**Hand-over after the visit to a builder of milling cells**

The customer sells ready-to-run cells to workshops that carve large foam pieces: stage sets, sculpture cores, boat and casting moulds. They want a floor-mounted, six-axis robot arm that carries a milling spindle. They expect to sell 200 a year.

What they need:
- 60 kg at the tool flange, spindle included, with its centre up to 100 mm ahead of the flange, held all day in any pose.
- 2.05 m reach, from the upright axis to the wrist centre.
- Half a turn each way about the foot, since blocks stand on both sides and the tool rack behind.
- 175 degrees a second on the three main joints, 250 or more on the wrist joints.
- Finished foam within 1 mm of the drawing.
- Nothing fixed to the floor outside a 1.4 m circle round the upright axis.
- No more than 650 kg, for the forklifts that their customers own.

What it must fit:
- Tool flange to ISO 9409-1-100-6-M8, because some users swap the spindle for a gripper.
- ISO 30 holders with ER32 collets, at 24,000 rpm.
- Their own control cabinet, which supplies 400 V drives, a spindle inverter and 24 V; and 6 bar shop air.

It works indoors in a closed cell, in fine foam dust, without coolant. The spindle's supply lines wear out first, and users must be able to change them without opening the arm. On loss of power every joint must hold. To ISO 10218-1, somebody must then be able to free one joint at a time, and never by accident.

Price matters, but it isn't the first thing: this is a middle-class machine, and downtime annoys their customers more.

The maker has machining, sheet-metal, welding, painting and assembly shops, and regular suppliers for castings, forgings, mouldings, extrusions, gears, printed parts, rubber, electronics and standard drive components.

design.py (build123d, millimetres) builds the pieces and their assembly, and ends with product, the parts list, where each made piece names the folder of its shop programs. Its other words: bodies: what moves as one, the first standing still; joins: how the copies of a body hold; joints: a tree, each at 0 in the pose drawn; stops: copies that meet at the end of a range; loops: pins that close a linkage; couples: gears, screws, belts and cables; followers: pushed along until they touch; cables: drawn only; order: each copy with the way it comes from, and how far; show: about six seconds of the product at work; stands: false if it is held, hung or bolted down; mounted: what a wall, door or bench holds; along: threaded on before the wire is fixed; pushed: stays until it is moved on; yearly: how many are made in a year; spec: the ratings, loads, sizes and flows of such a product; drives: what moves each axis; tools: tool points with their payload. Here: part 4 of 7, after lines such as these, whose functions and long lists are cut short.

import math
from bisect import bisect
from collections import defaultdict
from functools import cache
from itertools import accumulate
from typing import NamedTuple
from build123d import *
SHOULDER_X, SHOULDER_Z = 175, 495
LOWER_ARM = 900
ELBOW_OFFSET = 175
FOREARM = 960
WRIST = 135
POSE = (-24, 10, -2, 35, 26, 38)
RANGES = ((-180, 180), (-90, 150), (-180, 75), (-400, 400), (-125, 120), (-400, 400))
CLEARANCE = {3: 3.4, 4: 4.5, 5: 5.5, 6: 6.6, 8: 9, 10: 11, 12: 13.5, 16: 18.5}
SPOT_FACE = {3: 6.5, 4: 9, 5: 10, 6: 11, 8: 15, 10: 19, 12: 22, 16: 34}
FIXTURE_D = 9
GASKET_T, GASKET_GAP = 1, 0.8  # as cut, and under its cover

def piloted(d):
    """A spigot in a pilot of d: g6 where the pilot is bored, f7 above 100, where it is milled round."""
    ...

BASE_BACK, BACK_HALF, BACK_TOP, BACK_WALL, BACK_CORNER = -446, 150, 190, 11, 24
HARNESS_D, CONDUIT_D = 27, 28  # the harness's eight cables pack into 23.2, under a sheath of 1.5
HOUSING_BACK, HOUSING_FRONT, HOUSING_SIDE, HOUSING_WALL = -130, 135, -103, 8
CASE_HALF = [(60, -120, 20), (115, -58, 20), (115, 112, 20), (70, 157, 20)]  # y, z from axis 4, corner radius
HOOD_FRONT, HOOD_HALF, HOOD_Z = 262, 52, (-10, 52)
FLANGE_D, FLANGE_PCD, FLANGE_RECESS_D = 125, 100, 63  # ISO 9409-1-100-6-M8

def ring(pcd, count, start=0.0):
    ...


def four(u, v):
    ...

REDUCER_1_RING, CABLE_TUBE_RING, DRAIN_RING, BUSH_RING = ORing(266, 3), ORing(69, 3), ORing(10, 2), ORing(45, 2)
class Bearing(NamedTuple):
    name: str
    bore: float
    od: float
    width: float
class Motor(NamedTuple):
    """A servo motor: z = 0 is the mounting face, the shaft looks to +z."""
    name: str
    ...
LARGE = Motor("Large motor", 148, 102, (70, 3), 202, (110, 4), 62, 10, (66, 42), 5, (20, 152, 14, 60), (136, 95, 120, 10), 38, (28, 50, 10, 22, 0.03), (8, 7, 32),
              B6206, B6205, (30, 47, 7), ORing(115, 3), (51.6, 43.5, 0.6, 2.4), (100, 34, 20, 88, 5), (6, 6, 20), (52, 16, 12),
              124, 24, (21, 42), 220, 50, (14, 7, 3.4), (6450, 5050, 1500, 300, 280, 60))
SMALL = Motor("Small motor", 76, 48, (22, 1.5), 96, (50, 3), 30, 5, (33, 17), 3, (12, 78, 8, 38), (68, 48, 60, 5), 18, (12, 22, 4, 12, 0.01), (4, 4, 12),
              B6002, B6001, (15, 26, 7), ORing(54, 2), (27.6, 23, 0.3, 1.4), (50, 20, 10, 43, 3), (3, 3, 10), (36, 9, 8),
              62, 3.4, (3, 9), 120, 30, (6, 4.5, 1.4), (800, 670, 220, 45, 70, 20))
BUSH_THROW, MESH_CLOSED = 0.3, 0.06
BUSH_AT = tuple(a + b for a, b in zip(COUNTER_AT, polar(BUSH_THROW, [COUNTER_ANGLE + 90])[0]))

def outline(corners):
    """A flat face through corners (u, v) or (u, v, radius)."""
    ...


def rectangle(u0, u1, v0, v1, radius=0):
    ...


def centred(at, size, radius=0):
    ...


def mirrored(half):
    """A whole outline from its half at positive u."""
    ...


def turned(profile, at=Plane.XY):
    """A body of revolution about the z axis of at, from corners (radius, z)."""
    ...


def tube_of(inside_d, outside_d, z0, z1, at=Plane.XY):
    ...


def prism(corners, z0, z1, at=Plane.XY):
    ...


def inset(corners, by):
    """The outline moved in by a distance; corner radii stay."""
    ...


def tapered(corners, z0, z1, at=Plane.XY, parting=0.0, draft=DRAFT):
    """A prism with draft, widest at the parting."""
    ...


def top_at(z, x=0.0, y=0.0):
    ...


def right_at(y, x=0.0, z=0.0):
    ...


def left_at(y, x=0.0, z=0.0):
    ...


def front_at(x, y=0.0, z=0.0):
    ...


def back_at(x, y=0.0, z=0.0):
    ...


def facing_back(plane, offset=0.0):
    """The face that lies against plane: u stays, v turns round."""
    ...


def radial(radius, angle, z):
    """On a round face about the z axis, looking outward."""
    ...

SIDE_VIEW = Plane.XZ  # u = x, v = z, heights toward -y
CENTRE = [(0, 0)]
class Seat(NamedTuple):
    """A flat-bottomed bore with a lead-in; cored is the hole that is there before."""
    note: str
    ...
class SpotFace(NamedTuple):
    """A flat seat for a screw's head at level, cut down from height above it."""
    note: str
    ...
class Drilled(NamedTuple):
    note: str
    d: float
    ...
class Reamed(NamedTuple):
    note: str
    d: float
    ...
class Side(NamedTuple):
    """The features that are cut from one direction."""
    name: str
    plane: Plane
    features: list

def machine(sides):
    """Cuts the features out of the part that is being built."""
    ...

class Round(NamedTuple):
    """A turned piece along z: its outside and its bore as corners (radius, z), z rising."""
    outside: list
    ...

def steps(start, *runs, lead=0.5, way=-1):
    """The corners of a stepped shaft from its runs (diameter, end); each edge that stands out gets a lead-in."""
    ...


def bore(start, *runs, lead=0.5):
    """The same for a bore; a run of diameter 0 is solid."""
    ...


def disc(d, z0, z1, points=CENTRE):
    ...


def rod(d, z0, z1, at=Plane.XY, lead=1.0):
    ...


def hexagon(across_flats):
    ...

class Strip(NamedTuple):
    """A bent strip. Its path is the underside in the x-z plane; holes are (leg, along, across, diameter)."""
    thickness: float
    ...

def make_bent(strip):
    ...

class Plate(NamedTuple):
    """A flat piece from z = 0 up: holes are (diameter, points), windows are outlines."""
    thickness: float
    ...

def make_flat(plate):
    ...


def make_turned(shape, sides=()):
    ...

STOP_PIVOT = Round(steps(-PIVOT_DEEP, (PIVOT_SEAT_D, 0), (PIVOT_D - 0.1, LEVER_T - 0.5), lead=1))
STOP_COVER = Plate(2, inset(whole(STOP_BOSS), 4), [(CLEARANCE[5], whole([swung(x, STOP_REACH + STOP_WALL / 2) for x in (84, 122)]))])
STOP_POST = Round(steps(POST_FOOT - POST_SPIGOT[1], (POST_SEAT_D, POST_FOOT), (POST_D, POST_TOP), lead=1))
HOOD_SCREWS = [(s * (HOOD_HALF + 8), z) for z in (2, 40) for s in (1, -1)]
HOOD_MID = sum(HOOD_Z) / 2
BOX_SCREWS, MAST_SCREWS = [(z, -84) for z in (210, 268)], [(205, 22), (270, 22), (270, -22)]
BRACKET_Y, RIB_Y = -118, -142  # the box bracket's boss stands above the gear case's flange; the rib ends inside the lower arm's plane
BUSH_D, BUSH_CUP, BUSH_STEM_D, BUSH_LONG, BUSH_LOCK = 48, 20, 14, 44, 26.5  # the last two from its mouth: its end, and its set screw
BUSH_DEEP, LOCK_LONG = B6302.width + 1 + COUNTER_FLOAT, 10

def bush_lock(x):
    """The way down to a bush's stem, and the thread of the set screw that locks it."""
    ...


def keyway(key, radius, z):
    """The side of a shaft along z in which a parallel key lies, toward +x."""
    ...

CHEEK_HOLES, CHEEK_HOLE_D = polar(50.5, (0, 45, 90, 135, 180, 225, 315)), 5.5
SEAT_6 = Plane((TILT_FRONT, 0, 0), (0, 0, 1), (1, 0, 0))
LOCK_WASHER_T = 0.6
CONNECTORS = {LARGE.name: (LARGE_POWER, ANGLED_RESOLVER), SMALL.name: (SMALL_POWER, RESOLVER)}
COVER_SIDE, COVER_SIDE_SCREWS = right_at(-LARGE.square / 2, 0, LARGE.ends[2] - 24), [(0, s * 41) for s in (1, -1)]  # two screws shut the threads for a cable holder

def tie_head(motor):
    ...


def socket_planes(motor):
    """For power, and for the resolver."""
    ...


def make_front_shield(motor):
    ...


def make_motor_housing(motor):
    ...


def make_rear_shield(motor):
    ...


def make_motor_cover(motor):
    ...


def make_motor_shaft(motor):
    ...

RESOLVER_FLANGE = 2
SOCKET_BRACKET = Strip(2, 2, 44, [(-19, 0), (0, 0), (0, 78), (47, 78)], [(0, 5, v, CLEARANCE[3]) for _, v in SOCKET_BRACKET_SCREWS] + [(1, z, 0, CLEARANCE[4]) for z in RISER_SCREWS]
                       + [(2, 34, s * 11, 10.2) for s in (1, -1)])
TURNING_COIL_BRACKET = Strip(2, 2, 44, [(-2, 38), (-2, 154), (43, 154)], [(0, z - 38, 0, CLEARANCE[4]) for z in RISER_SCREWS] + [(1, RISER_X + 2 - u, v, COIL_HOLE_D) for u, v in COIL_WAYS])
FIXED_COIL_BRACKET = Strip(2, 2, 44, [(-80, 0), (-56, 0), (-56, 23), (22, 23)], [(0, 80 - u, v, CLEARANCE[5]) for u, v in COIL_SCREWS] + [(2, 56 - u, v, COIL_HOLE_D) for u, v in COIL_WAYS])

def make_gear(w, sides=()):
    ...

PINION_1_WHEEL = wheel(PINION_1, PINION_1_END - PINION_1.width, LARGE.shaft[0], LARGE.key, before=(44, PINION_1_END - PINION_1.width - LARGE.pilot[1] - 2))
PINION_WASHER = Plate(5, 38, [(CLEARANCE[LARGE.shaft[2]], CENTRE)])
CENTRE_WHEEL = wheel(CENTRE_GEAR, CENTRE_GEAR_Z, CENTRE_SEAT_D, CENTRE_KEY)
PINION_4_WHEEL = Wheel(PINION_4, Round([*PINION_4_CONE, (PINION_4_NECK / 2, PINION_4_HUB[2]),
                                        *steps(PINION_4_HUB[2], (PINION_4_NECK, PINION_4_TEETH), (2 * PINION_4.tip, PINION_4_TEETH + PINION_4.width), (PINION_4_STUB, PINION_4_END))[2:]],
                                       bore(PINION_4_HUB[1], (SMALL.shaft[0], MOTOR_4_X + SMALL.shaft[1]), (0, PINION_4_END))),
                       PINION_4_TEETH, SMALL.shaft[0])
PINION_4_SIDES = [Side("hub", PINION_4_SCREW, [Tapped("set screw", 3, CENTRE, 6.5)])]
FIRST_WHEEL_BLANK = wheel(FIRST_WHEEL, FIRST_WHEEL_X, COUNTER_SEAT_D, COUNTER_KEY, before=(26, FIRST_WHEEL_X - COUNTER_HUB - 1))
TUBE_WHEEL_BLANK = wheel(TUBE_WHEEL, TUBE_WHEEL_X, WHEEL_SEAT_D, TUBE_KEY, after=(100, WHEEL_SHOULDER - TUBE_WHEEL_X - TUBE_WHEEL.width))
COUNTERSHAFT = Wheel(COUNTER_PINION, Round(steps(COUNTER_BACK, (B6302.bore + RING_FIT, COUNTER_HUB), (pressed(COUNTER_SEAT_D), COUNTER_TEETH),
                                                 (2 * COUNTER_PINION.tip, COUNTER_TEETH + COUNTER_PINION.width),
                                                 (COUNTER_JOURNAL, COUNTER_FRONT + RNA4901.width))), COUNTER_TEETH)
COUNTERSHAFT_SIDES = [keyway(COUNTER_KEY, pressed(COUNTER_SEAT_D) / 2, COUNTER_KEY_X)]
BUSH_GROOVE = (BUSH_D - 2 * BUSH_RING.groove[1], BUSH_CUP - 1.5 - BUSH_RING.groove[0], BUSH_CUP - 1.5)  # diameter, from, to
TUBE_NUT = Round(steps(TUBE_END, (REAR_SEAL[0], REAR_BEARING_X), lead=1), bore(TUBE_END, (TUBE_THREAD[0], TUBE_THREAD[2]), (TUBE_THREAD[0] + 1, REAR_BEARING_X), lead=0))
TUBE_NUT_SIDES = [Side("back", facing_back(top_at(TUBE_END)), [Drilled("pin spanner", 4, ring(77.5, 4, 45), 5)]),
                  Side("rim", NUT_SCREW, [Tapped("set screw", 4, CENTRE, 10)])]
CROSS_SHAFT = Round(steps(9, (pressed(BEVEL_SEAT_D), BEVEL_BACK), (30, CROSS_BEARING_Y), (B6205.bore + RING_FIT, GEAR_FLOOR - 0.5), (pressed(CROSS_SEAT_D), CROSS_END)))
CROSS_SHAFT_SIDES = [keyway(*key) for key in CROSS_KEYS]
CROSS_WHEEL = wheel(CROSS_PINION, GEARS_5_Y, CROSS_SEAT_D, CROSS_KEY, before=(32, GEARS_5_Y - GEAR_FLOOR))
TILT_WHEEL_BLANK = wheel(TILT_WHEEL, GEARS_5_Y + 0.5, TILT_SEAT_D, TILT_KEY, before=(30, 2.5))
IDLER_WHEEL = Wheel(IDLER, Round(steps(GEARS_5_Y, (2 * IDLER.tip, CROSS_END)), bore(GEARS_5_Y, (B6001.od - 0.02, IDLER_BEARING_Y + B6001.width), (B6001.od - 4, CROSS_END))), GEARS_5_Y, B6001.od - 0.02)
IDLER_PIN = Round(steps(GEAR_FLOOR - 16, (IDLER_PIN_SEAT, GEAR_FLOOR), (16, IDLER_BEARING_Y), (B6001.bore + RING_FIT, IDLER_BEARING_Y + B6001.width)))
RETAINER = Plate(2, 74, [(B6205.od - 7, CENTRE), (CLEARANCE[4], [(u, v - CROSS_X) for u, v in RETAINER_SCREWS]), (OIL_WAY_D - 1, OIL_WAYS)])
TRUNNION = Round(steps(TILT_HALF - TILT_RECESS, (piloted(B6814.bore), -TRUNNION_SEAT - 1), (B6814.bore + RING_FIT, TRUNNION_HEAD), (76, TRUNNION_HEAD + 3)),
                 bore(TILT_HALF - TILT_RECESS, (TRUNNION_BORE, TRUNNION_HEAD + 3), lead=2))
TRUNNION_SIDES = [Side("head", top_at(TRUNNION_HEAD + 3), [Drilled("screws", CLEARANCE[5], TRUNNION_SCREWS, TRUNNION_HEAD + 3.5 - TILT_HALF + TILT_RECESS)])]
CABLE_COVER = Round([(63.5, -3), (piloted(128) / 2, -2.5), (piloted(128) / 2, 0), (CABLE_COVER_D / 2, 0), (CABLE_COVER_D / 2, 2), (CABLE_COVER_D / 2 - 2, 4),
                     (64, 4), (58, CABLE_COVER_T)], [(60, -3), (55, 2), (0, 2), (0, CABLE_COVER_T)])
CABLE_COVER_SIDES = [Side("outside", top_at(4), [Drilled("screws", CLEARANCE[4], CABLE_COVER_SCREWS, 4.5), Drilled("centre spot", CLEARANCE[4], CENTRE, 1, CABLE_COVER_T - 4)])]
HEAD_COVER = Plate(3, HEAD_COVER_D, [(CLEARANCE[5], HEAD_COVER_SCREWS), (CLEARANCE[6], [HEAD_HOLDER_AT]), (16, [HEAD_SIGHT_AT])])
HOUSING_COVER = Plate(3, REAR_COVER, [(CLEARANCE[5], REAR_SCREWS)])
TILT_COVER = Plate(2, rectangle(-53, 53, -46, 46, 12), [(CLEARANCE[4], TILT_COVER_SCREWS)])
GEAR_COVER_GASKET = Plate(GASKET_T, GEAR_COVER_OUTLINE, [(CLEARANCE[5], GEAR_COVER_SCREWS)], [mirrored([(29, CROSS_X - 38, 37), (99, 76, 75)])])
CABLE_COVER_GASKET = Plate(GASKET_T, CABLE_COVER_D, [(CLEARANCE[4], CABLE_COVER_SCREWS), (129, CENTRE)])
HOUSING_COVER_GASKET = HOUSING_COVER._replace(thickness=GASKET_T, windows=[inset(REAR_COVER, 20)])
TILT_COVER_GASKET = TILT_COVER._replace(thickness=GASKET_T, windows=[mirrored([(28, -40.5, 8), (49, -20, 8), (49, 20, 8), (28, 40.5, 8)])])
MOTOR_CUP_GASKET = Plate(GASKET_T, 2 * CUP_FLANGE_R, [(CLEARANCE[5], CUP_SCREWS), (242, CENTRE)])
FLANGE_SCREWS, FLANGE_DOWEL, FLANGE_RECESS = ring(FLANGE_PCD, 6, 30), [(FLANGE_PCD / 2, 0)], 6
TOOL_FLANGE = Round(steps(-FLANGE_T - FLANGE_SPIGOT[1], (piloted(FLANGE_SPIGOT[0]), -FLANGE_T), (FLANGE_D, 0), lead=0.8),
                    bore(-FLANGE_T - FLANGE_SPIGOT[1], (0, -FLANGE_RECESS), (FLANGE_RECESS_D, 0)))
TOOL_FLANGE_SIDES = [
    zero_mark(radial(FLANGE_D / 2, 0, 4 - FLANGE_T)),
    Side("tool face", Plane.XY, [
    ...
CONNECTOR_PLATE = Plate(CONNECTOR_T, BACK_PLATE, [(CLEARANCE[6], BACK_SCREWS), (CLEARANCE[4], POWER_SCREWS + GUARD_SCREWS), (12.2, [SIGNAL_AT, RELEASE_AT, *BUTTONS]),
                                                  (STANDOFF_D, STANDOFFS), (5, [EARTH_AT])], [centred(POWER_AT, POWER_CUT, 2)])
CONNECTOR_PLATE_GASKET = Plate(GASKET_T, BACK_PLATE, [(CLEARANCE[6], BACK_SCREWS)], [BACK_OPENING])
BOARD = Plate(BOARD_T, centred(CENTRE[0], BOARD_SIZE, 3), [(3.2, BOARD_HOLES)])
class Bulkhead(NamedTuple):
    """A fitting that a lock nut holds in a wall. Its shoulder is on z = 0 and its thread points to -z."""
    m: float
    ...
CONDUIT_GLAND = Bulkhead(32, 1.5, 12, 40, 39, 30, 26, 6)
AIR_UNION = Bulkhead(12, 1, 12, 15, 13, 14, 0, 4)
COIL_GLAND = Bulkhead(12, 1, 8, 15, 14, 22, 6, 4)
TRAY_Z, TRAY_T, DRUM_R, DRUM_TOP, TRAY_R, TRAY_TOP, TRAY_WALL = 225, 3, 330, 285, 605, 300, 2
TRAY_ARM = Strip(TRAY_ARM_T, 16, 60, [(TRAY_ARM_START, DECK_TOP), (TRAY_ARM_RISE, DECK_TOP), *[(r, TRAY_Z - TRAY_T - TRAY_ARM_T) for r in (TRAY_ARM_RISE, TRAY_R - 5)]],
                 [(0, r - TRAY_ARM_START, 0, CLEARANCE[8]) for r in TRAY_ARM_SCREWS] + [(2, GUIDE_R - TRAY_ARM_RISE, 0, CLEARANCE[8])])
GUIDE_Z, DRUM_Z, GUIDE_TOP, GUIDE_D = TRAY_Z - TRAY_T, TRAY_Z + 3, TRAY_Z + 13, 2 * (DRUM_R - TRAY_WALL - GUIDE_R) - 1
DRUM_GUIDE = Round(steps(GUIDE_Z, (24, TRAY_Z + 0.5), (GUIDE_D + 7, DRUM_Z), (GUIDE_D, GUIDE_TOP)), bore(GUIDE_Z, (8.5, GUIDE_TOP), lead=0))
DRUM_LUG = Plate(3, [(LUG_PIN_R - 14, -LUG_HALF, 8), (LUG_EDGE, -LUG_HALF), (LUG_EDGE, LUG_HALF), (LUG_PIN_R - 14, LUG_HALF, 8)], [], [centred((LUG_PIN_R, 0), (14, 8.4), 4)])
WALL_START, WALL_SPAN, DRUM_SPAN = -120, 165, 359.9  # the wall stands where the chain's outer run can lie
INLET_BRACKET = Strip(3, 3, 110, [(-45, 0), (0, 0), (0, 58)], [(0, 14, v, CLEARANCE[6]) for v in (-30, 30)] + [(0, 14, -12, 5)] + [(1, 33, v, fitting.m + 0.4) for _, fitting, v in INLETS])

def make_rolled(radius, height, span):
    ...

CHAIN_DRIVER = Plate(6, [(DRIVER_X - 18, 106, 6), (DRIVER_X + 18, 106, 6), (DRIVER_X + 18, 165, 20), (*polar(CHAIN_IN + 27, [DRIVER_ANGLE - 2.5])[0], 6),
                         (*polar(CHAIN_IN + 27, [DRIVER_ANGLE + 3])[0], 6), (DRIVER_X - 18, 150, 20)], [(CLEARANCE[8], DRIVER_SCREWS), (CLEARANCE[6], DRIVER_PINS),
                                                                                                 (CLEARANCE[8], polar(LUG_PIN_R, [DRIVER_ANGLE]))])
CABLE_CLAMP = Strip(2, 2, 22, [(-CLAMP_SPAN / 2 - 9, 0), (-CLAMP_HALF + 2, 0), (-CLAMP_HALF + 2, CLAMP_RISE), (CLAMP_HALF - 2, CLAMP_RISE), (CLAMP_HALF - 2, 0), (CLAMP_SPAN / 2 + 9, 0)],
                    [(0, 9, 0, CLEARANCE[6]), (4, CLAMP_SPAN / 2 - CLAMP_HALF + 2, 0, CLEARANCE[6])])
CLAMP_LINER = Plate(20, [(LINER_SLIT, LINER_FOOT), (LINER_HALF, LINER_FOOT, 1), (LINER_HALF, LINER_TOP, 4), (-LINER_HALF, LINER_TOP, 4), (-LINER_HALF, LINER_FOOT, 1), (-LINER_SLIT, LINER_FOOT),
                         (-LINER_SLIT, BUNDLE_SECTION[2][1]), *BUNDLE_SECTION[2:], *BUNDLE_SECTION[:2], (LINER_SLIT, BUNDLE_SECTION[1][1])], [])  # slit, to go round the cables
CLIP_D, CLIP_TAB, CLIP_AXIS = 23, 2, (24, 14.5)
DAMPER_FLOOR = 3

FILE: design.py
def make_damper(size, draft=3):
    """Rubber, bonded to a steel plate; drawn as one body"""
    length, width, high = size
    with BuildPart() as damper:
        add(tapered(centred(CENTRE[0], (width, length), 4), 0, high, draft=draft))
        add(disc(CLEARANCE[8], 0, high) + disc(SPOT_FACE[8], DAMPER_FLOOR, high), mode=Mode.SUBTRACT)
    return damper.part


TIE_T, TIE_WIDE, TIE_BITE, TIE_Z = 1.2, 4.8, 0.6, (205, 460, 485)
# The lowest tie lies in the loop about axis 2. It binds only the spindle's three lines, so that the harness bends freely from clamp to clamp
SMALL_TIE_X, SMALL_TIE_Z, SMALL_TIE_SECTION = -24, 28, centred(CENTRE[0], (CLIP_D, CLIP_D), CLIP_D / 2)


def make_cable_tie(section):
    """Drawn tight, into the cables' sheaths, its tail cut off."""
    def round_the_bundle(out):
        return [(u, v, r + out) for u, v, r in inset(section, -out)]

    with BuildPart() as tie:
        extrude(outline(round_the_bundle(TIE_T - TIE_BITE)), TIE_WIDE / 2, both=True)
        add(prism(centred((0, section[0][1] + TIE_BITE - 3), (6, 6), 1), -3.8, 3.8))
        add(prism(round_the_bundle(-TIE_BITE), -4, 4), mode=Mode.SUBTRACT)
    return tie.part


HOLDER_AXIS, HOLDER_LONG = 24, 50


def make_conduit_holder():
    """A polyamide conduit end along x. It swivels on the insert in its foot, and is drawn as one body"""
    with BuildPart() as holder:
        add(rod(38, -HOLDER_LONG / 2, HOLDER_LONG / 2, front_at(0, 0, HOLDER_AXIS), 3))
        add(prism(centred(CENTRE[0], (24, 22), 3), 0, 12))
        add([*disc(6, 0, 12), tube_of(0, CONDUIT_GLAND.way_d, -HOLDER_LONG / 2, HOLDER_LONG / 2, front_at(0, 0, HOLDER_AXIS))], mode=Mode.SUBTRACT)
    return holder.part


HOOD_WALL, HOOD_FLANGE, HOOD_INLET_X, HOOD_OUTLET = 4, 6, 230, (232, 8)
HOOD_BACK, HOOD_FOOT = HOUSING_FRONT + GASKET_GAP, rectangle(-HOOD_HALF - 16, HOOD_HALF + 16, *HOOD_Z, 6)
CABLE_HOOD_GASKET = Plate(GASKET_T, HOOD_FOOT, [(CLEARANCE[5], HOOD_SCREWS), (46, [(0, HOOD_MID)])])
JUNCTION = Bulkhead(32, 1.5, 14, 40, 38, 26, 0, 6)
HARNESS_GLAND = Bulkhead(40, 1.5, 14, 46, 44, 22, HARNESS_D, 6)


def make_cable_hood():
    """Shuts the harness way under the gear case and carries the harness's gland."""
    def shell(less, start):
        return prism(rectangle(less - HOOD_HALF, HOOD_HALF - less, HOOD_Z[0] + less, HOOD_Z[1] - less, 7 - less), start, HOOD_FRONT - less, Plane.YZ)

    with BuildPart() as hood:
        add(shell(0, HOOD_BACK))
        chamfer(hood.faces().sort_by(Axis.X)[-1].edges(), 3)
        add(prism(HOOD_FOOT, HOOD_BACK, HOOD_BACK + HOOD_FLANGE, Plane.YZ))
        add(shell(HOOD_WALL, HOOD_BACK), mode=Mode.SUBTRACT)
        add([Plane.YZ * hole for hole in disc(CLEARANCE[5], HOOD_BACK, HOOD_BACK + HOOD_FLANGE, HOOD_SCREWS)], mode=Mode.SUBTRACT)
        add(tube_of(0, HARNESS_GLAND.m + 0.6, -HOOD_WALL, 0, right_at(-HOOD_HALF, HOOD_INLET_X, HOOD_MID)), mode=Mode.SUBTRACT)
        add(disc(JUNCTION.m + 0.6, HOOD_Z[0], HOOD_Z[0] + HOOD_WALL, [HOOD_OUTLET]), mode=Mode.SUBTRACT)
    return hood.part


# ======================================================================== Elbow box, drawn on its back: u = x, v = z, heights outward
BOX_Y, BOX_DEEP, BOX_T, LID_T, LID_GAP = -262, 100, 1.5, 5, 2  # its back passes 5 mm outside the cables on the lower arm
BOX_OUTLINE = [(-42, 165), (253, 165), (253, 300), (195, 375), (-42, 375)]
BOX_FLOOR, BOX_RELIEF = inset(BOX_OUTLINE, 2 * BOX_T), 1
BOX_POSTS = inset(BOX_OUTLINE, 12) + [(x, BOX_OUTLINE[0][1] + 12) for x in (46, 150)] + [(46, BOX_OUTLINE[-1][1] - 12)]  # at the corners, and along the long edges
TERMINALS_AT, VALVES_AT, SWITCH_AT, BOX_EARTH_AT = (85, 284), (88, 216), (212, 260), (47, 340)
UNIT_FIX, SWITCH_FIX, REGULATOR_FIX, UNIT_THREAD = [(-44, 0), (6, 0)], [(0, 12), (0, -12)], [(-40, 0), (40, 0)], 10
UNIT_SCREWS = [(x + u, z + v) for (x, z), fix in ((TERMINALS_AT, UNIT_FIX), (VALVES_AT, UNIT_FIX), (SWITCH_AT, SWITCH_FIX)) for u, v in fix]
BRACKET_X, BRACKET_FOOT, BRACKET_END, BRACKET_Z = 150, 62, 248, 239  # its web stays behind the rear buffer's whole stroke
BOX_FIXINGS = [(x, z) for x in (176, 236) for z, _ in BOX_SCREWS]
BOX_BRACKET = Strip(5, 6, 90, [(BRACKET_FOOT, 0), (BRACKET_X, 0), (BRACKET_X, BRACKET_Y - BOX_Y - 5), (BRACKET_END, BRACKET_Y - BOX_Y - 5)],
                    [(0, -v - BRACKET_FOOT, z - BRACKET_Z, CLEARANCE[8]) for z, v in BOX_SCREWS] + [(2, x - BRACKET_X, z - BRACKET_Z, CLEARANCE[6]) for x, z in BOX_FIXINGS]
                    + [(2, x - BRACKET_X, z - BRACKET_Z, 10) for x, z in UNIT_SCREWS[-2:]])  # the last two clear screw heads
BOX_FLOOR_HOLES = [(CLEARANCE[4], BOX_POSTS + UNIT_SCREWS), (CLEARANCE[6], BOX_FIXINGS), (5, [BOX_EARTH_AT])]
WALL_MID, REGULATOR_ALONG = 50, 146
SPARE_HOLES = [(4, 56 + 37 * k, up, CHEEK_HOLE_D) for k in range(4) for up in (60, 78)]  # for more air lines; plugs shut them
BOX_WALL_HOLES = [  # wall, along it, up it, diameter
    (0, 228, WALL_MID, CONDUIT_GLAND.m + 0.4), (1, 64, WALL_MID, AIR_UNION.m + 0.4), (2, 45, WALL_MID, CONDUIT_GLAND.m + 0.4),
    *[(3, REGULATOR_ALONG + u, WALL_MID, CLEARANCE[4]) for u, _ in REGULATOR_FIX], (3, 206, 84, AIR_UNION.m + 0.4), (3, 26, 24, AIR_UNION.m + 0.4),
    (4, 120, 24, AIR_UNION.m + 0.4), *SPARE_HOLES]
BOX_LID = Plate(LID_T, [(*p, 4) for p in inset(BOX_OUTLINE, -3)], [(CLEARANCE[4], BOX_POSTS)])
BOX_LID_GASKET = Plate(3, BOX_LID.edge, [], [[(*p, 2) for p in inset(BOX_OUTLINE, 6)]])  # the walls' edges press a third into it


def box_wall(k):
    """The outside of a wall: u runs along it, v up from the back."""
    start, end = Vector(BOX_FLOOR[k]), Vector(BOX_FLOOR[(k + 1) % len(BOX_FLOOR)])
    along = (end - start).normalized()
    out = along.cross(Vector(0, 0, 1))
    return Plane(start + out * 2 * BOX_T, along, out), (end - start).length


def wall_place(hole):
    wall, along, up, _ = BOX_WALL_HOLES[hole]
    return Location(box_wall(wall)[0]) * Pos(along, up)


def corner_turn(k):
    """The angle between wall k and the one before it."""
    return box_wall(k - 1)[0].x_dir.get_angle(box_wall(k)[0].x_dir)


def make_elbow_box():
    t = BOX_T
    section = [(-2 * t - 1, 0), (0, 0, 2 * t), (0, BOX_DEEP), (-t, BOX_DEEP), (-t, t, t), (-2 * t - 1, t)]
    with BuildPart() as box:
        extrude(outline(BOX_FLOOR), t)
        for wall, length in map(box_wall, range(len(BOX_FLOOR))):
            add(prism(section, -length + BOX_RELIEF, -BOX_RELIEF, Plane(wall.origin, wall.z_dir, -wall.x_dir)))
        add([wall_place(k) * disc(d, -t, 0)[0] for k, (*_, d) in enumerate(BOX_WALL_HOLES)], mode=Mode.SUBTRACT)
        add([hole for d, points in BOX_FLOOR_HOLES for hole in disc(d, 0, t, points)], mode=Mode.SUBTRACT)
    return box.part


def make_corner_seam(k):
    """The bead of sealant that fills the slit at corner k from the back to the rim; wall k runs along +x."""
    before = [Vector(-BOX_RELIEF, -out).rotate(Axis.Z, -corner_turn(k)) for out in (0, 2 * BOX_T)]
    with BuildPart() as bead:
        extrude(outline([(0, 0), *[(p.X, p.Y) for p in before], (BOX_RELIEF, -2 * BOX_T), (BOX_RELIEF, 0)]), BOX_DEEP)
    return bead.part


POST_LONG = BOX_DEEP - BOX_T + LID_GAP


def make_lid_post():
    with BuildPart() as post:
        extrude(outline(hexagon(7)), POST_LONG)
        add(disc(4, 0, 12) + disc(4, POST_LONG - 12, POST_LONG), mode=Mode.SUBTRACT)
    return post.part


def make_terminal_strip():
    """Twelve two-level terminals on a carrier."""
    with BuildPart() as strip:
        add(prism(centred(CENTRE[0], (110, 35)), 0, 12))
        with BuildSketch(Plane.XY.offset(12)), GridLocations(8.4, 0, 12, 1):
            Rectangle(8, 56)
        extrude(amount=36)
        add(disc(4, 40, 48, [(8.4 * (k - 5.5), v) for k in range(12) for v in (-21, -9, 9, 21)]) + disc(4, 0, UNIT_THREAD, UNIT_FIX), mode=Mode.SUBTRACT)
    return strip.part


def make_valve_island():
    """Four valves on a manifold: tool release, taper cleaning, sealing air, and a spare outlet at the elbow fitting."""
    with BuildPart() as island:
        add(prism(centred(CENTRE[0], (120, 44), 2), 0, 26))
        with BuildSketch(Plane.XY.offset(26)), GridLocations(26, 0, 4, 1):
            RectangleRounded(22, 40, 2)
        extrude(amount=34)
        add(disc(4, 0, UNIT_THREAD, UNIT_FIX), mode=Mode.SUBTRACT)
    return island.part


def make_pressure_switch():
    with BuildPart() as switch:
        add([prism(centred(CENTRE[0], (30, 42), 3), 0, 50), rod(22, 50, 62)])
        add(disc(4, 0, UNIT_THREAD, SWITCH_FIX), mode=Mode.SUBTRACT)
    return switch.part


REGULATOR_HALF, REGULATOR_AXIS = 92, 32


def make_air_regulator():
    """Shut-off valve, filter regulator and gauge in a row along x."""
    with BuildPart() as unit:
        add(prism(centred(CENTRE[0], (110, 40), 3), 0, 12))
        add([prism(centred((x, 0), (48, 44), 5), 12, 52) for x in (-52, 0, 52)])
        add([rod(20, -REGULATOR_HALF, REGULATOR_HALF, front_at(0, 0, REGULATOR_AXIS)), rod(44, 52, 64, top_at(0, 18), 2), rod(36, 64, 104, top_at(0, 18), 4)])
        add(rod(42, 22, 44, left_at(0, -78, 36), 3))
        add(disc(4, 0, UNIT_THREAD, REGULATOR_FIX), mode=Mode.SUBTRACT)
    return unit.part


HOSE_D, MAST_CLIP = 32, (650, 584)
MAST = Plate(10, [(-42, 188, 8), (42, 188, 8), (42, 372, 60), (158, 548, 40), (690, 568, 10), (690, 600, 10), (112, 612, 50), (-42, 366, 80)],
             [(CLEARANCE[8], [(-v, z) for z, v in MAST_SCREWS]), (CLEARANCE[8], [MAST_CLIP])])
GUIDE_AXIS, GUIDE_FOOT, GUIDE_HALF = (-36, 30), 6, 24


def make_hose_guide():
    """The hose slides through it along x, and so draws on its loop; its foot swivels on a bush that the screw clamps. It is drawn as one body"""
    r = HOSE_D / 2 + 1.5
    trumpet = [(r + 7, -GUIDE_HALF), (r + 10, -GUIDE_HALF), (r + 5, -10), (r + 5, 10), (r + 10, GUIDE_HALF), (r + 7, GUIDE_HALF), (r, 12, 20), (r, -12, 20)]
    with BuildPart() as guide:
        add(prism(rectangle(-10, 10, GUIDE_AXIS[0] - 8, 10, 4), 0, GUIDE_FOOT))
        add(prism(centred((0, GUIDE_AXIS[0]), (18, 14)), 1, GUIDE_AXIS[1] - r - 2))
        add(turned(trumpet, front_at(0, *GUIDE_AXIS)))
        add(disc(CLEARANCE[8], 0, GUIDE_FOOT), mode=Mode.SUBTRACT)
    return guide.part


# ======================================================================== Spindle mount, along z from the tool flange
ADAPTER_T, SPINDLE_PLATE_T, PLATE_PILOT = 40, 22, (63, 4)
ADAPTER = Round(steps(1 - FLANGE_RECESS, (piloted(FLANGE_RECESS_D), 0), (FLANGE_D, ADAPTER_T), (piloted(PLATE_PILOT[0]), ADAPTER_T + PLATE_PILOT[1] - 0.5), lead=0.8),
                bore(1 - FLANGE_RECESS, (50, ADAPTER_T + PLATE_PILOT[1] - 0.5)))
ADAPTER_SIDES = [Side("plate side", top_at(ADAPTER_T), [Drilled("tool screws", CLEARANCE[8], FLANGE_SCREWS, ADAPTER_T + 0.5), Reamed("dowel", 8, FLANGE_DOWEL, ADAPTER_T + 1)])]
SPINDLE_SCREWS = [(u, v) for u in (-58, 75, 115) for v in (-44, 44)]
SPINDLE_DOWELS, SPINDLE_DOWEL_DEEP = [(u, 0) for u, _ in (SPINDLE_SCREWS[0], SPINDLE_SCREWS[-1])], 10
SPINDLE_PLATE_OUTLINE = rectangle(-72, 132, -72, 72, 8)
SPINDLE_PLATE_SIDES = [
    Side("spindle side", top_at(ADAPTER_T + SPINDLE_PLATE_T), [
        SpotFace("tool screw heads", SPOT_FACE[8], FLANGE_SCREWS, -9, 9),
        Drilled("tool screws", CLEARANCE[8], FLANGE_SCREWS, SPINDLE_PLATE_T - 8.5, -9),
        Drilled("spindle screws", CLEARANCE[8], SPINDLE_SCREWS, SPINDLE_PLATE_T + 0.5),
        Reamed("spindle dowels", 8, SPINDLE_DOWELS, SPINDLE_DOWEL_DEEP)]),
    Side("flange side", facing_back(top_at(ADAPTER_T)), [Seat("adapter pilot H7", *PLATE_PILOT), Reamed("dowel", 8, FLANGE_DOWEL, 12)])]


def make_spindle_plate():
    with BuildPart() as plate:
        extrude(top_at(ADAPTER_T) * outline(SPINDLE_PLATE_OUTLINE), SPINDLE_PLATE_T)
        machine(SPINDLE_PLATE_SIDES)
    return plate.part


# ======================================================================== Spindle, along z with its nose down
SPINDLE_HALF, SPINDLE_FRONT, SPINDLE_BACK, SPINDLE_NOSE, COWL_END, COWL_D = 70, -68, 130, -108, 230, 158
SPINDLE_X = ADAPTER_T + SPINDLE_PLATE_T + SPINDLE_HALF
SPINDLE_STACK, SPINDLE_STATOR = (-38, 66), (112, 64)
NOSE_BEARING, TAIL_BEARING = Bearing("7008", 40, 68, 15), Bearing("7006", 30, 55, 13)
NOSE_BEARING_Z, TAIL_BEARING_Z = (-100, -83), 100
GAUGE_D, TAPER_LONG, GAUGE_Z = 31.75, 47.8, SPINDLE_NOSE - 6  # ISO 30, taper 7:24
TAPER_END_D = GAUGE_D - TAPER_LONG * 7 / 24
HOLDER_END, CUTTER_D, CUTTER_LONG, COLLET_GRIP = GAUGE_Z - 70, 20, 180, 0.02  # 135 stands out: it would whip at 43000 rpm
FAN_Z, BLOCK_Z = (196, 220), (60, 170)
COWL_SCREWS, COWL_SEAT = ring(148, 4, 45), SPINDLE_BACK + 10
# Three inductive sensors look in through the release cylinder: one counts two flats on the shaft's tail, and two see the drawbar's flag,
# at the far one if a holder is clamped and at the near one if the gripper is open. With no holder, or one that isn't home, the flag stands at neither
CYLINDER_D, CYLINDER_END, TAIL_END, DRAWBAR_STROKE = 104, SPINDLE_BACK + 58, SPINDLE_BACK + 8, 8
SENSOR_D, SENSOR_GAP, FLAG_T, AIR_WAY_R, LEAD_WAY_Z = 5, 0.8, 3, 62, 116
SENSORS = [(-33, TAIL_END - 3), (-38.5, TAIL_END + 6), (-44, TAIL_END + 6 + DRAWBAR_STROKE)]  # angle and z: standstill, drawbar open, tool clamped
FLAG_Z = SENSORS[-1][1] - FLAG_T / 2
HOSE_BRACKET_X, HOSE_BRACKET_Z, HOSE_RISE = -4, 108, 36
HOSE_BRACKET = Strip(3, 3, 52, [(-46, 0), (0, 0), (0, HOSE_RISE + 26)], [(0, 14, v, CLEARANCE[5]) for v in (-14, 14)] + [(1, HOSE_RISE, 0, CONDUIT_GLAND.m + 0.4)])
HOSE_BRACKET_AT = Location(Plane((HOSE_BRACKET_X, SPINDLE_HALF, HOSE_BRACKET_Z), (-1, 0, 0), (0, 1, 0)))
HOSE_BRACKET_SCREWS = [(HOSE_BRACKET_AT * place).position for place in HOSE_BRACKET.places(0)]


def finned_square():
    """The spindle's section: a square with cooling fins across each corner."""
    with BuildSketch() as section:
        add(outline(mirrored([(52, -SPINDLE_HALF), (SPINDLE_HALF, -52), (SPINDLE_HALF, 52), (52, SPINDLE_HALF)])))
        with PolarLocations(86, 4, 45), GridLocations(0, 7, 1, 3):
            Rectangle(16, 3.5, mode=Mode.SUBTRACT)
    return section.face()

def make_spindle_body():
    inside = bore(SPINDLE_NOSE, (48.4, NOSE_BEARING_Z[0]), (NOSE_BEARING.od, SPINDLE_FRONT), (SPINDLE_STATOR[0], TAIL_BEARING_Z - 6), (44, TAIL_BEARING_Z),
                  (TAIL_BEARING.od, TAIL_BEARING_Z + TAIL_BEARING.width), (44, SPINDLE_BACK), lead=0)
    with BuildPart() as body:
        extrude(top_at(SPINDLE_FRONT) * finned_square(), SPINDLE_BACK - SPINDLE_FRONT)
        add(turned([(0, SPINDLE_NOSE), (42, SPINDLE_NOSE), (50, SPINDLE_NOSE + 14), (62, SPINDLE_FRONT - 12), (62, SPINDLE_FRONT), (0, SPINDLE_FRONT)]))
        revolve(Round(inside).section(), Axis.Z, mode=Mode.SUBTRACT)
        add([tube_of(0, 8, -15, 0, back_at(-SPINDLE_HALF, v, u)) for u, v in SPINDLE_SCREWS], mode=Mode.SUBTRACT)
        add([tube_of(0, 8.02, -SPINDLE_DOWEL_DEEP - 1, 0, back_at(-SPINDLE_HALF, v, u)) for u, v in SPINDLE_DOWELS], mode=Mode.SUBTRACT)
        add([tube_of(0, 5, -11, 0, left_at(SPINDLE_HALF, p.X, p.Z)) for p in HOSE_BRACKET_SCREWS], mode=Mode.SUBTRACT)
        add(disc(4, SPINDLE_BACK - 12, SPINDLE_BACK, COWL_SCREWS), mode=Mode.SUBTRACT)
        with PolarLocations(AIR_WAY_R, 4, 45):  # the fan's air leaves at the nose
            Box(6, 30, 2 * SPINDLE_BACK, mode=Mode.SUBTRACT)
        add(prism(rectangle(43, SPINDLE_HALF, -46, -31), LEAD_WAY_Z - 3, LEAD_WAY_Z + 8), mode=Mode.SUBTRACT)  # the sensors' leads go on to the connector block
    return body.part


def make_spindle_stator():
    (outside, inside), (z0, z1) = SPINDLE_STATOR, SPINDLE_STACK
    with BuildPart() as stator:
        add([tube_of(inside, outside, z0, z1), turned(rectangle(inside / 2 + 3, outside / 2 - 5, z0 - 24, z1 + 24, 7))])
    return stator.part


def make_spindle_shaft():
    """With its cage rotor, and the room for the drawbar behind the taper."""
    outside = steps(GAUGE_Z, (48, NOSE_BEARING_Z[0]), (NOSE_BEARING.bore, SPINDLE_STACK[0]), (SPINDLE_STATOR[1] - 1, SPINDLE_STACK[1]), (36, TAIL_BEARING_Z), (TAIL_BEARING.bore, TAIL_END))
    with BuildPart() as shaft:
        revolve(Round(outside, [(GAUGE_D / 2, GAUGE_Z), (TAPER_END_D / 2, GAUGE_Z + TAPER_LONG), (10, GAUGE_Z + TAPER_LONG), (10, TAIL_END)]).section(), Axis.Z)
        add([prism(centred((0, s * TAIL_BEARING.bore / 2), (30, 5)), TAIL_END - 7, TAIL_END) for s in (1, -1)], mode=Mode.SUBTRACT)
    return shaft.part


STUD_END = GAUGE_Z + TAPER_LONG + 24


def make_drawbar():
    """Gripper, rod, its stack of disc springs and the sensors' flag."""
    washers = [corner for k in range(9) for corner in ((9.9, 10 + 10 * k), (7, 15 + 10 * k))]
    outside = [(7.5, STUD_END - 10), (7.5, STUD_END + 30), (9.95, STUD_END + 30), (9.95, STUD_END + 36), (5, STUD_END + 36), (5, 10), *washers, (9.95, 100), (9.95, 110), (5, 110),
               (5, FLAG_Z), (TAIL_BEARING.bore / 2, FLAG_Z), (TAIL_BEARING.bore / 2, FLAG_Z + FLAG_T)]
    inside = [(6.5, STUD_END - 10), (5.5, STUD_END - 7), (5.5, STUD_END - 6), (6.1, STUD_END - 6), (6.1, STUD_END + 28), (0, STUD_END + 28), (0, FLAG_Z + FLAG_T)]
    with BuildPart() as drawbar:
        revolve(Round(outside, inside).section(), Axis.Z)
        add([Rot(0, 0, angle) * prism(centred(CENTRE[0], (20, 1.5)), STUD_END - 10, STUD_END + 28) for angle in (0, 60, 120)], mode=Mode.SUBTRACT)
    return drawbar.part


def make_release_cylinder():
    shape = Round(steps(SPINDLE_BACK, (CYLINDER_D, CYLINDER_END), lead=2), bore(SPINDLE_BACK, (44, FLAG_Z + FLAG_T + 6), (0, CYLINDER_END), lead=0))
    return make_turned(shape, [Side("sensor", radial(CYLINDER_D / 2, angle, z), [Drilled("sensor", SENSOR_D, CENTRE, CYLINDER_D / 2 - 18, 1)]) for angle, z in SENSORS])


def make_spindle_sensor():
    """Its lead leaves at z = 0."""
    return make_turned(Round(steps((TAIL_BEARING.bore - CYLINDER_D) / 2 + SENSOR_GAP, (SENSOR_D, 0), lead=0.3)))


def make_spindle_cowl():
    ring_z, grille = FAN_Z[0] - 6, COWL_END - 3
    with BuildPart() as cowl:
        extrude(top_at(SPINDLE_BACK) * finned_square(), COWL_END - 8 - SPINDLE_BACK)
        add(rod(COWL_D, ring_z, COWL_END, lead=3))
        add(disc(132, SPINDLE_BACK, ring_z + 4) + disc(COWL_D - 14, ring_z + 4, COWL_END), mode=Mode.SUBTRACT)
        add([tube_of(d, d + 7, grille, COWL_END - 1) for d in range(36, 140, 18)])
        with Locations((0, 0, grille + 1.5)), PolarLocations(46, 8, 10):
            Box(56, 3, 3)
        add(disc(CLEARANCE[4], SPINDLE_BACK, COWL_SEAT, COWL_SCREWS) + disc(7.5, COWL_SEAT, COWL_END, COWL_SCREWS), mode=Mode.SUBTRACT)
    return cowl.part


def make_fan_motor():
    return make_turned(Round(steps(FAN_Z[0] + 4, (30, FAN_Z[1] + 1), (36, COWL_END), lead=1)))


def make_spindle_fan():
    with BuildPart() as fan:
        revolve(Round(steps(FAN_Z[0], (50, FAN_Z[1]), lead=1), bore(FAN_Z[0], (0, FAN_Z[0] + 3.9), (30.1, FAN_Z[1]), lead=0)).section(), Axis.Z)
        with Locations((0, 0, sum(FAN_Z) / 2)), PolarLocations(44, 7):
            Box(48, 32, 1.5, rotation=(35, 0, 0))
    return fan.part


BLOCK_OUT, BLOCK_HALF = SPINDLE_HALF + 52, 46
BLOCK_PORTS = [(d, SPINDLE_HALF + out, z) for d, out, z in ((22, 28, 76), (15, 28, 98), (13, 28, 116), (9, 43, 100), (9, 43, 116))]  # diameter, x, z


def make_connector_block():
    with BuildPart() as block:
        add(prism(rectangle(SPINDLE_HALF, BLOCK_OUT, -BLOCK_HALF - 14, BLOCK_HALF - 36, 5), BLOCK_Z[0], SPINDLE_BACK))
        add([rod(d, BLOCK_HALF - 37, BLOCK_HALF - 20, left_at(0, x, z)) for d, x, z in BLOCK_PORTS])
        add([rod(16, SPINDLE_BACK, SPINDLE_BACK + 14, top_at(0, SPINDLE_HALF + 28, y)) for y in (-42, -12)])
    return block.part


def make_tool_holder():
    """ISO 30 with pull stud, ER32 collet and nut; the collet is drawn shut on the shank."""
    taper_end = GAUGE_Z + TAPER_LONG - 0.5
    outside = [*steps(HOLDER_END, (50, HOLDER_END + 23), (40, GAUGE_Z - 19), (50, GAUGE_Z - 14), (44, GAUGE_Z - 8), (50, GAUGE_Z - 3), lead=1), (GAUGE_D / 2, GAUGE_Z - 3), (GAUGE_D / 2, GAUGE_Z),
               (TAPER_END_D / 2 + 0.5 * 7 / 48, taper_end), (4.5, taper_end), (4.5, STUD_END - 6), (6, STUD_END - 6), (6, STUD_END - 3), (4.5, STUD_END)]
    return make_turned(Round(outside, bore(HOLDER_END, (CUTTER_D - COLLET_GRIP, HOLDER_END + 45), (0, STUD_END))))


def make_foam_cutter():
    """A ball nose with two straight flutes; the tip is the origin."""
    r = CUTTER_D / 2
    with BuildPart() as cutter:
        add(turned([(0, 0), (r, 0, r - 0.5), (r, CUTTER_LONG), (0, CUTTER_LONG)]))
        add([Rot(0, 0, angle) * prism([(2, 0), (r + 1, 0), (r + 1, r), (6, r)], -1, CUTTER_LONG - 60) for angle in (0, 180)], mode=Mode.SUBTRACT)
    return cutter.part


# ======================================================================== The made pieces that share a way of building
def make_large_motor_front_shield():
    return make_front_shield(LARGE)


def make_large_motor_housing():
    return make_motor_housing(LARGE)


def make_large_motor_rear_shield():
    return make_rear_shield(LARGE)


def make_large_motor_cover():
    return make_motor_cover(LARGE)


def make_large_motor_shaft():
    return make_motor_shaft(LARGE)


def make_small_motor_front_shield():
    return make_front_shield(SMALL)


def make_small_motor_housing():
    return make_motor_housing(SMALL)


def make_small_motor_rear_shield():
    return make_rear_shield(SMALL)


def make_small_motor_cover():
    return make_motor_cover(SMALL)


def make_small_motor_shaft():
    return make_motor_shaft(SMALL)


def make_axis_1_pinion():
    return make_gear(PINION_1_WHEEL)


def make_centre_gear():
    return make_gear(CENTRE_WHEEL)


def make_axis_4_pinion():
    return make_gear(PINION_4_WHEEL, PINION_4_SIDES)


def make_first_wheel():
    return make_gear(FIRST_WHEEL_BLANK)


def make_countershaft():
    return make_gear(COUNTERSHAFT, COUNTERSHAFT_SIDES)


def make_tube_wheel():
    return make_gear(TUBE_WHEEL_BLANK)


def make_cross_pinion():
    return make_gear(CROSS_WHEEL)


def make_idler():
    return make_gear(IDLER_WHEEL)


def make_tilt_wheel():
    return make_gear(TILT_WHEEL_BLANK)


def make_tube_nut():
    return make_turned(TUBE_NUT, TUBE_NUT_SIDES)


def make_cross_shaft():
    return make_turned(CROSS_SHAFT, CROSS_SHAFT_SIDES)


def make_idler_pin():
    return make_turned(IDLER_PIN)


def make_trunnion():
    return make_turned(TRUNNION, TRUNNION_SIDES)


def make_cable_cover():
    return make_turned(CABLE_COVER, CABLE_COVER_SIDES)


def make_tool_flange():
    return make_turned(TOOL_FLANGE, TOOL_FLANGE_SIDES)


def make_spindle_adapter():
    return make_turned(ADAPTER, ADAPTER_SIDES)


def make_bearing_retainer():
    return make_flat(RETAINER)


def make_pinion_washer():
    return make_flat(PINION_WASHER)


def make_head_cover():
    return make_flat(HEAD_COVER)


def make_housing_cover():
    return make_flat(HOUSING_COVER)


def make_tilt_cover():
    return make_flat(TILT_COVER)


def make_connector_plate():
    return make_flat(CONNECTOR_PLATE)


def make_measurement_board():
    return make_flat(BOARD)


def make_chain_driver():
    return make_flat(CHAIN_DRIVER)


def make_box_lid():
    return make_flat(BOX_LID)


def make_mast():
    return make_flat(MAST)


def make_tray_arm():
    return make_bent(TRAY_ARM)


def make_inlet_bracket():
    return make_bent(INLET_BRACKET)


def make_cable_clamp():
    return make_bent(CABLE_CLAMP)


def make_clamp_liner():
    return make_flat(CLAMP_LINER)


def make_box_bracket():
    return make_bent(BOX_BRACKET)


def make_hose_bracket():
    return make_bent(HOSE_BRACKET)


def make_tray_drum():
    return make_rolled(DRUM_R, DRUM_TOP - DRUM_Z, DRUM_SPAN)


def make_tray_wall():
    return make_rolled(TRAY_R, TRAY_TOP - TRAY_Z, WALL_SPAN)


def make_stop_post():
    return make_turned(STOP_POST)


def make_stop_pivot():
    return make_turned(STOP_PIVOT)


def make_stop_cover():
    return make_flat(STOP_COVER)


def make_drum_guide():
    return make_turned(DRUM_GUIDE)


def make_drum_lug():
    return make_flat(DRUM_LUG)


def make_socket_bracket():
    return make_bent(SOCKET_BRACKET)


def make_fixed_coil_bracket():
    return make_bent(FIXED_COIL_BRACKET)


def make_turning_coil_bracket():
    return make_bent(TURNING_COIL_BRACKET)


def make_connector_plate_gasket():
    return make_flat(CONNECTOR_PLATE_GASKET)


def make_box_lid_gasket():
    return make_flat(BOX_LID_GASKET)


def make_gear_cover_gasket():
    return make_flat(GEAR_COVER_GASKET)


def make_cable_cover_gasket():
    return make_flat(CABLE_COVER_GASKET)


def make_housing_cover_gasket():
    return make_flat(HOUSING_COVER_GASKET)


def make_tilt_cover_gasket():
    return make_flat(TILT_COVER_GASKET)


def make_motor_cup_gasket():
    return make_flat(MOTOR_CUP_GASKET)


def make_cable_hood_gasket():
    return make_flat(CABLE_HOOD_GASKET)


BASE = Location()
FRAME = Rot(0, 0, POSE[0])
LOWER = FRAME * Pos(SHOULDER_X, 0, SHOULDER_Z) * Rot(0, POSE[1], 0)
ELBOW = LOWER * Pos(0, 0, LOWER_ARM) * Rot(0, POSE[2], 0)
AXIS_4 = ELBOW * Location(front_at(0, 0, ELBOW_OFFSET))
TUBE_AT = AXIS_4 * Rot(0, 0, POSE[3])
FORK = ELBOW * Pos(FOREARM, 0, ELBOW_OFFSET) * Rot(POSE[3], 0, 0)
TILT = FORK * Rot(0, POSE[4], 0)
TOOL = TILT * Pos(WRIST, 0, 0) * Rot(POSE[5], 0, 0)
FLANGE_AT = TOOL * Location(Plane((0, 0, 0), SEAT_6.x_dir, SEAT_6.z_dir))
SPINDLE = TOOL * Pos(SPINDLE_X, 0, 0)
BOX = ELBOW * Location(SIDE_VIEW.offset(-BOX_Y))
BACK = Location(Plane((BASE_BACK - GASKET_GAP, 0, 0), (0, -1, 0), (-1, 0, 0)))
OVER = Rot(180, 0, 0)
PLACES, BODIES, JOINS, JOINTS, COUPLES = defaultdict(list), defaultdict(list, base=[]), [], [], []


def site(frame, plane):
    return frame * Location(plane)


def spots(place, points, z=0.0):
    return [place * Pos(u, v, z) for u, v in points]


def point(place, *at):
    return [round(v, 3) + 0.0 for v in (place * Pos(*at or (0, 0, 0))).position]


def heading(place, way=(0, 0, 1)):
    return [round(v, 6) + 0.0 for v in (place * Pos(*way)).position - place.position]


def enter(piece, place, body):
    """Enters one more copy of a piece, and gives its name."""
    PLACES[piece].append(place)
    BODIES[body].append(f"{piece}-{len(PLACES[piece])}")
    return BODIES[body][-1]


def hinge(name, on, moves, place, way=(0, 0, 1), axis=None, **words):
    """A joint; axis is the number of a robot axis, whose range it takes."""
    limits = {"range": [end - POSE[axis - 1] for end in RANGES[axis - 1]]} if axis else {}
    JOINTS.append({"name": name, "type": "hinge", "on": on, "moves": moves, "at": point(place), "axis": heading(place, way), **limits, **words})


def couple(follows, drive, ratio, follower, driver, **words):
    COUPLES.append({"follows": follows, "drive": drive, "ratio": round(ratio, 6), "between": [follower, driver], **words})

class Bench:
    """Steps of assembly. A copy comes in along the z axis of its place: from above, or from below if its travel is negative."""

    def __init__(self, name, body):
        self.name, self.body, self.steps = name, body, []

    def step(self, copies, place, travel, way=(0, 0, 1), side=None):
        """side is a second move, for a copy that is first brought in sideways."""
        coming = {"from": heading(place, [math.copysign(1, travel) * v for v in way]), "travel": abs(travel)} if travel else {}
        if side:
            coming = {"path": [heading(place, [travel * v for v in way]), side]}
        self.steps.append({"put": copies, **coming})

    def put_all(self, piece, places, travel=0, body=None, join=None, side=None):
        copies = [enter(piece, place, body or self.body) for place in places]
        self.step(copies, places[0], travel, side=side)
        JOINS.extend([copy, *join] for copy in copies if join)
        return copies

    def put(self, piece, place, travel=0, body=None, join=None, side=None):
        return self.put_all(piece, [place], travel, body, join, side)[0]

    def formed(self, piece, place, how, body=None, join=None):
        """A copy that takes its shape where it stays."""
        self.put(piece, place, 0, body, join)
        self.steps[-1]["in_place"] = how

    def unit(self, parts, travel=0):
        """The parts (piece, place, body) of one bought unit."""
        copies = [enter(*part) for part in parts]
        self.step(copies, parts[0][1], travel)
        return copies

    def screws(self, kind, m, length, places, body=None, side=None):
        return self.put_all(f"{kind} screw M{m}x{length}", places, length + m, body, side=side)

    def nuts(self, m, places, body=None):
        return self.put_all(f"Nut M{m}", places, 15, body)

    def dowels(self, d, length, places, tight_in, body=None):
        """m6 in H7, drawn size on size"""
        return self.put_all(f"Dowel {d}x{length}", places, length, body, (tight_in, "press"))

    def diamond_pin(self, d, length, face, at, z, tight_in, body=None):
        """Its lands stand across the line to the middle of the face."""
        place = face * Pos(*at, z) * Rot(0, 0, math.degrees(math.atan2(at[1], at[0])))
        return self.put(f"Diamond pin {d}x{length}", place, length, body, (tight_in, "press"))

    def key(self, key, radius, z, shaft_place, shaft, body=None):
        """Tight in a P9 keyway, drawn size on size"""
        place = site(shaft_place, keyway(key, radius, z).plane) * Pos(0, 0, -0.6 * key[1])
        return self.put("Key {}x{}x{}".format(*key), place, 10, body, (shaft, "press"))

    def bearing(self, bearing, place, travel, outer_body, inner_body, shaft=None, housing=None):
        outer, inner = self.unit([(f"Bearing {bearing.name} outer ring", place, outer_body), (f"Bearing {bearing.name} inner ring", place, inner_body)], travel)
        JOINS.extend([ring_, seat, "press"] for ring_, seat in ((inner, shaft), (outer, housing)) if seat)
        return outer, inner

    def o_ring(self, seal, face, travel):
        """Into its groove, which lies under face."""
        return self.put(seal.name, face * Pos(0, 0, -seal.groove[1] / 2), travel)

    def gasket(self, cover, face, body=None):
        """Lays a cover's gasket on face, and gives the cover's place."""
        self.put(f"{cover} gasket", face * Pos(0, 0, (GASKET_GAP - GASKET_T) / 2), 20, body)
        return face * Pos(0, 0, GASKET_GAP)

    def blanks(self, d, places, casting):
        """Closes fixture holes."""
        return self.put_all(f"Blanking plug {d}", places, 15, join=(casting, "press"))

    def earth_stud(self, place, sheet, thickness):
        self.put("Earth stud", place, -15, join=(sheet, "press"))
        self.put("Lock washer", place * Pos(0, 0, thickness), 15)
        self.nuts(5, [place * Pos(0, 0, thickness + LOCK_WASHER_T)])

    def bulkhead(self, piece, fitting, place, wall, side=None):
        copy = self.put(piece, place, fitting.thread + fitting.shell + 5)
        self.put(f"Lock nut M{fitting.m}", place * Pos(0, 0, -wall) * OVER, fitting.thread + fitting.shell, side=side)
        return copy

    def coil_bracket(self, piece, strip, place, travel):
        """With the four glands in its last leg."""
        bracket = Bench(piece.lower(), self.body)
        bracket.put(piece, place)
        for gland in strip.places(len(strip.path) - 2):
            bracket.bulkhead("Coil gland", COIL_GLAND, place * gland, strip.thickness)
        self.take(bracket, place, travel)

    def bush(self, piece, mouth, x, housing, needles=None):
        """An eccentric bush with its needle bearing, if it has one, its O-ring, its set screw, and the plug above that; x is where the screw lies along axis 4."""
        bush, lock = Bench(f"bush in {housing}", self.body), site(AXIS_4, bush_lock(x).plane)
        cup = bush.put(piece, mouth)
        if needles:
            bush.put(f"Bearing {needles.name}", mouth * Pos(BUSH_THROW, 0, BUSH_DEEP - needles.width), -20, join=(cup, "press"))
        bush.put(BUSH_RING.name, mouth * Pos(0, 0, sum(BUSH_GROOVE[1:]) / 2), 30)
        self.take(bush, mouth, -110)
        self.put(f"Set screw M8x{LOCK_LONG}", lock * Pos(0, 0, BUSH_AT[1] + BUSH_STEM_D / 2 + LOCK_LONG - CASE_HALF[-1][1]), 60)
        self.blanks(FIXTURE_D, [lock * Pos(0, 0, -2.5)], housing)

    def take(self, group, place, travel, way=(0, 0, 1)):
        self.steps.append({"group": group.name, "steps": group.steps})
        self.step([f"@{group.name}"], place, travel, way)


class Servo(NamedTuple):
    motor: Motor
    place: Location
    body: str
    bench: Bench
    shaft: str
    stator: str
    rotor: str
    pinion: str
    connectors: tuple

    @property
    def ports(self):
        return [(c, site(self.place, plane)) for c, plane in zip(self.connectors, socket_planes(self.motor))]

    def mount(self, bench, travel):
        """Goes onto its pilot, is screwed down and plugged in."""
        motor = self.motor
        bench.take(self.bench, self.place, -travel)
        bench.screws("Cap", motor.mount_m, {10: 35, 5: 20}[motor.mount_m], spots(self.place * OVER, four(motor.mount, motor.mount), motor.lengths[0]), self.body)
        for c, place in self.ports:
            if c.plug:
                bench.put(c.plug, place, c.barrel, self.body)


def servo(axis, motor, place, body, spin=0.0, keyed=True, connectors=(), pinion=()):
    """Builds a motor on a bench of its own. A pinion (piece, place) goes on while the motor's back is still open and the shaft stands on its own end,
    so that no press works through a bearing."""
    name, turning, turned_place, (rear, front), long = motor.name, f"rotor {axis}", place * Rot(0, 0, spin), motor.bearings, -motor.ends[3]
    core, bench = Bench(turning, turning), Bench(f"motor {axis}", body)
    shaft = core.put(f"{name} shaft", turned_place)
    rotor = core.put(f"{name} rotor", turned_place, -long, join=(shaft, "press"))
    front_ring, _ = core.bearing(motor.front, place * Pos(0, 0, front), long / 2, body, turning, shaft)
    core.bearing(motor.rear, place * Pos(0, 0, rear - motor.rear.width), -long / 2, body, turning, shaft)
    housing = bench.put(f"{name} housing", place)
    caps = [(f"{name} winding cap", at, body) for at in (place * Pos(0, 0, rear), place * Pos(0, 0, front) * OVER)]
    stator = bench.unit([(f"{name} stator", place, body), *caps], -long)[0]
    JOINS.append([stator, housing, "glue"])
    shield = bench.put(f"{name} front shield", place, 20)
    bench.take(core, place, -long - 20)
    JOINS.append([front_ring, shield, "press"])  # with retaining compound, since it locates the shaft
    bench.put("Lip seal {}x{}x{}".format(*motor.seal), place * Pos(0, 0, motor.pilot[1] - motor.seal[2]), motor.shaft[1] + 10, join=(shield, "press"))
    if keyed:
        bench.key(*motor.keys[0], turned_place, shaft, turning)
    gear = bench.put(*pinion, motor.shaft[1] + 8, turning, (shaft, "press")) if pinion else ""
    bench.put(f"{name} wave washer", place * Pos(0, 0, rear - motor.rear.width - motor.wave[3]), -long / 2)
    bench.put(f"{name} rear shield", place, -long / 2)
    bench.key(*motor.keys[1], turned_place, shaft, turning)
    hub = bench.unit([(f"{name} brake", place, body), (f"{name} brake disc", turned_place, turning)], -long / 3)[1]
    resolver = bench.unit([(f"{name} resolver stator", place, body), (f"{name} resolver rotor", turned_place, turning)], -30)[1]
    JOINS.extend([[hub, shaft, "press"], [resolver, shaft, "press"]])  # for these the shaft stands on its nose
    bench.screws("Cap", motor.brake[4], motor.brake_screw, spots(place * OVER, ring(motor.brake[3], 3, 60), RESOLVER_FLANGE - motor.resolver_face))
    bench.put(f"{name} cover", place, -long / 3)
    bench.screws("Tie", motor.tie_m, motor.tie_length, spots(place * OVER, four(*motor.tie), -tie_head(motor)))
    built = Servo(motor, place, body, bench, shaft, stator, rotor, gear, connectors or CONNECTORS[name])
    for c, port in built.ports:
        bench.put(c.socket, port, 15)
    if motor is LARGE:
        bench.screws("Painted button", 4, 10, spots(site(place, COVER_SIDE), COVER_SIDE_SCREWS))
    bench.o_ring(motor.o_ring, place, motor.shaft[1] + 10)
    return built
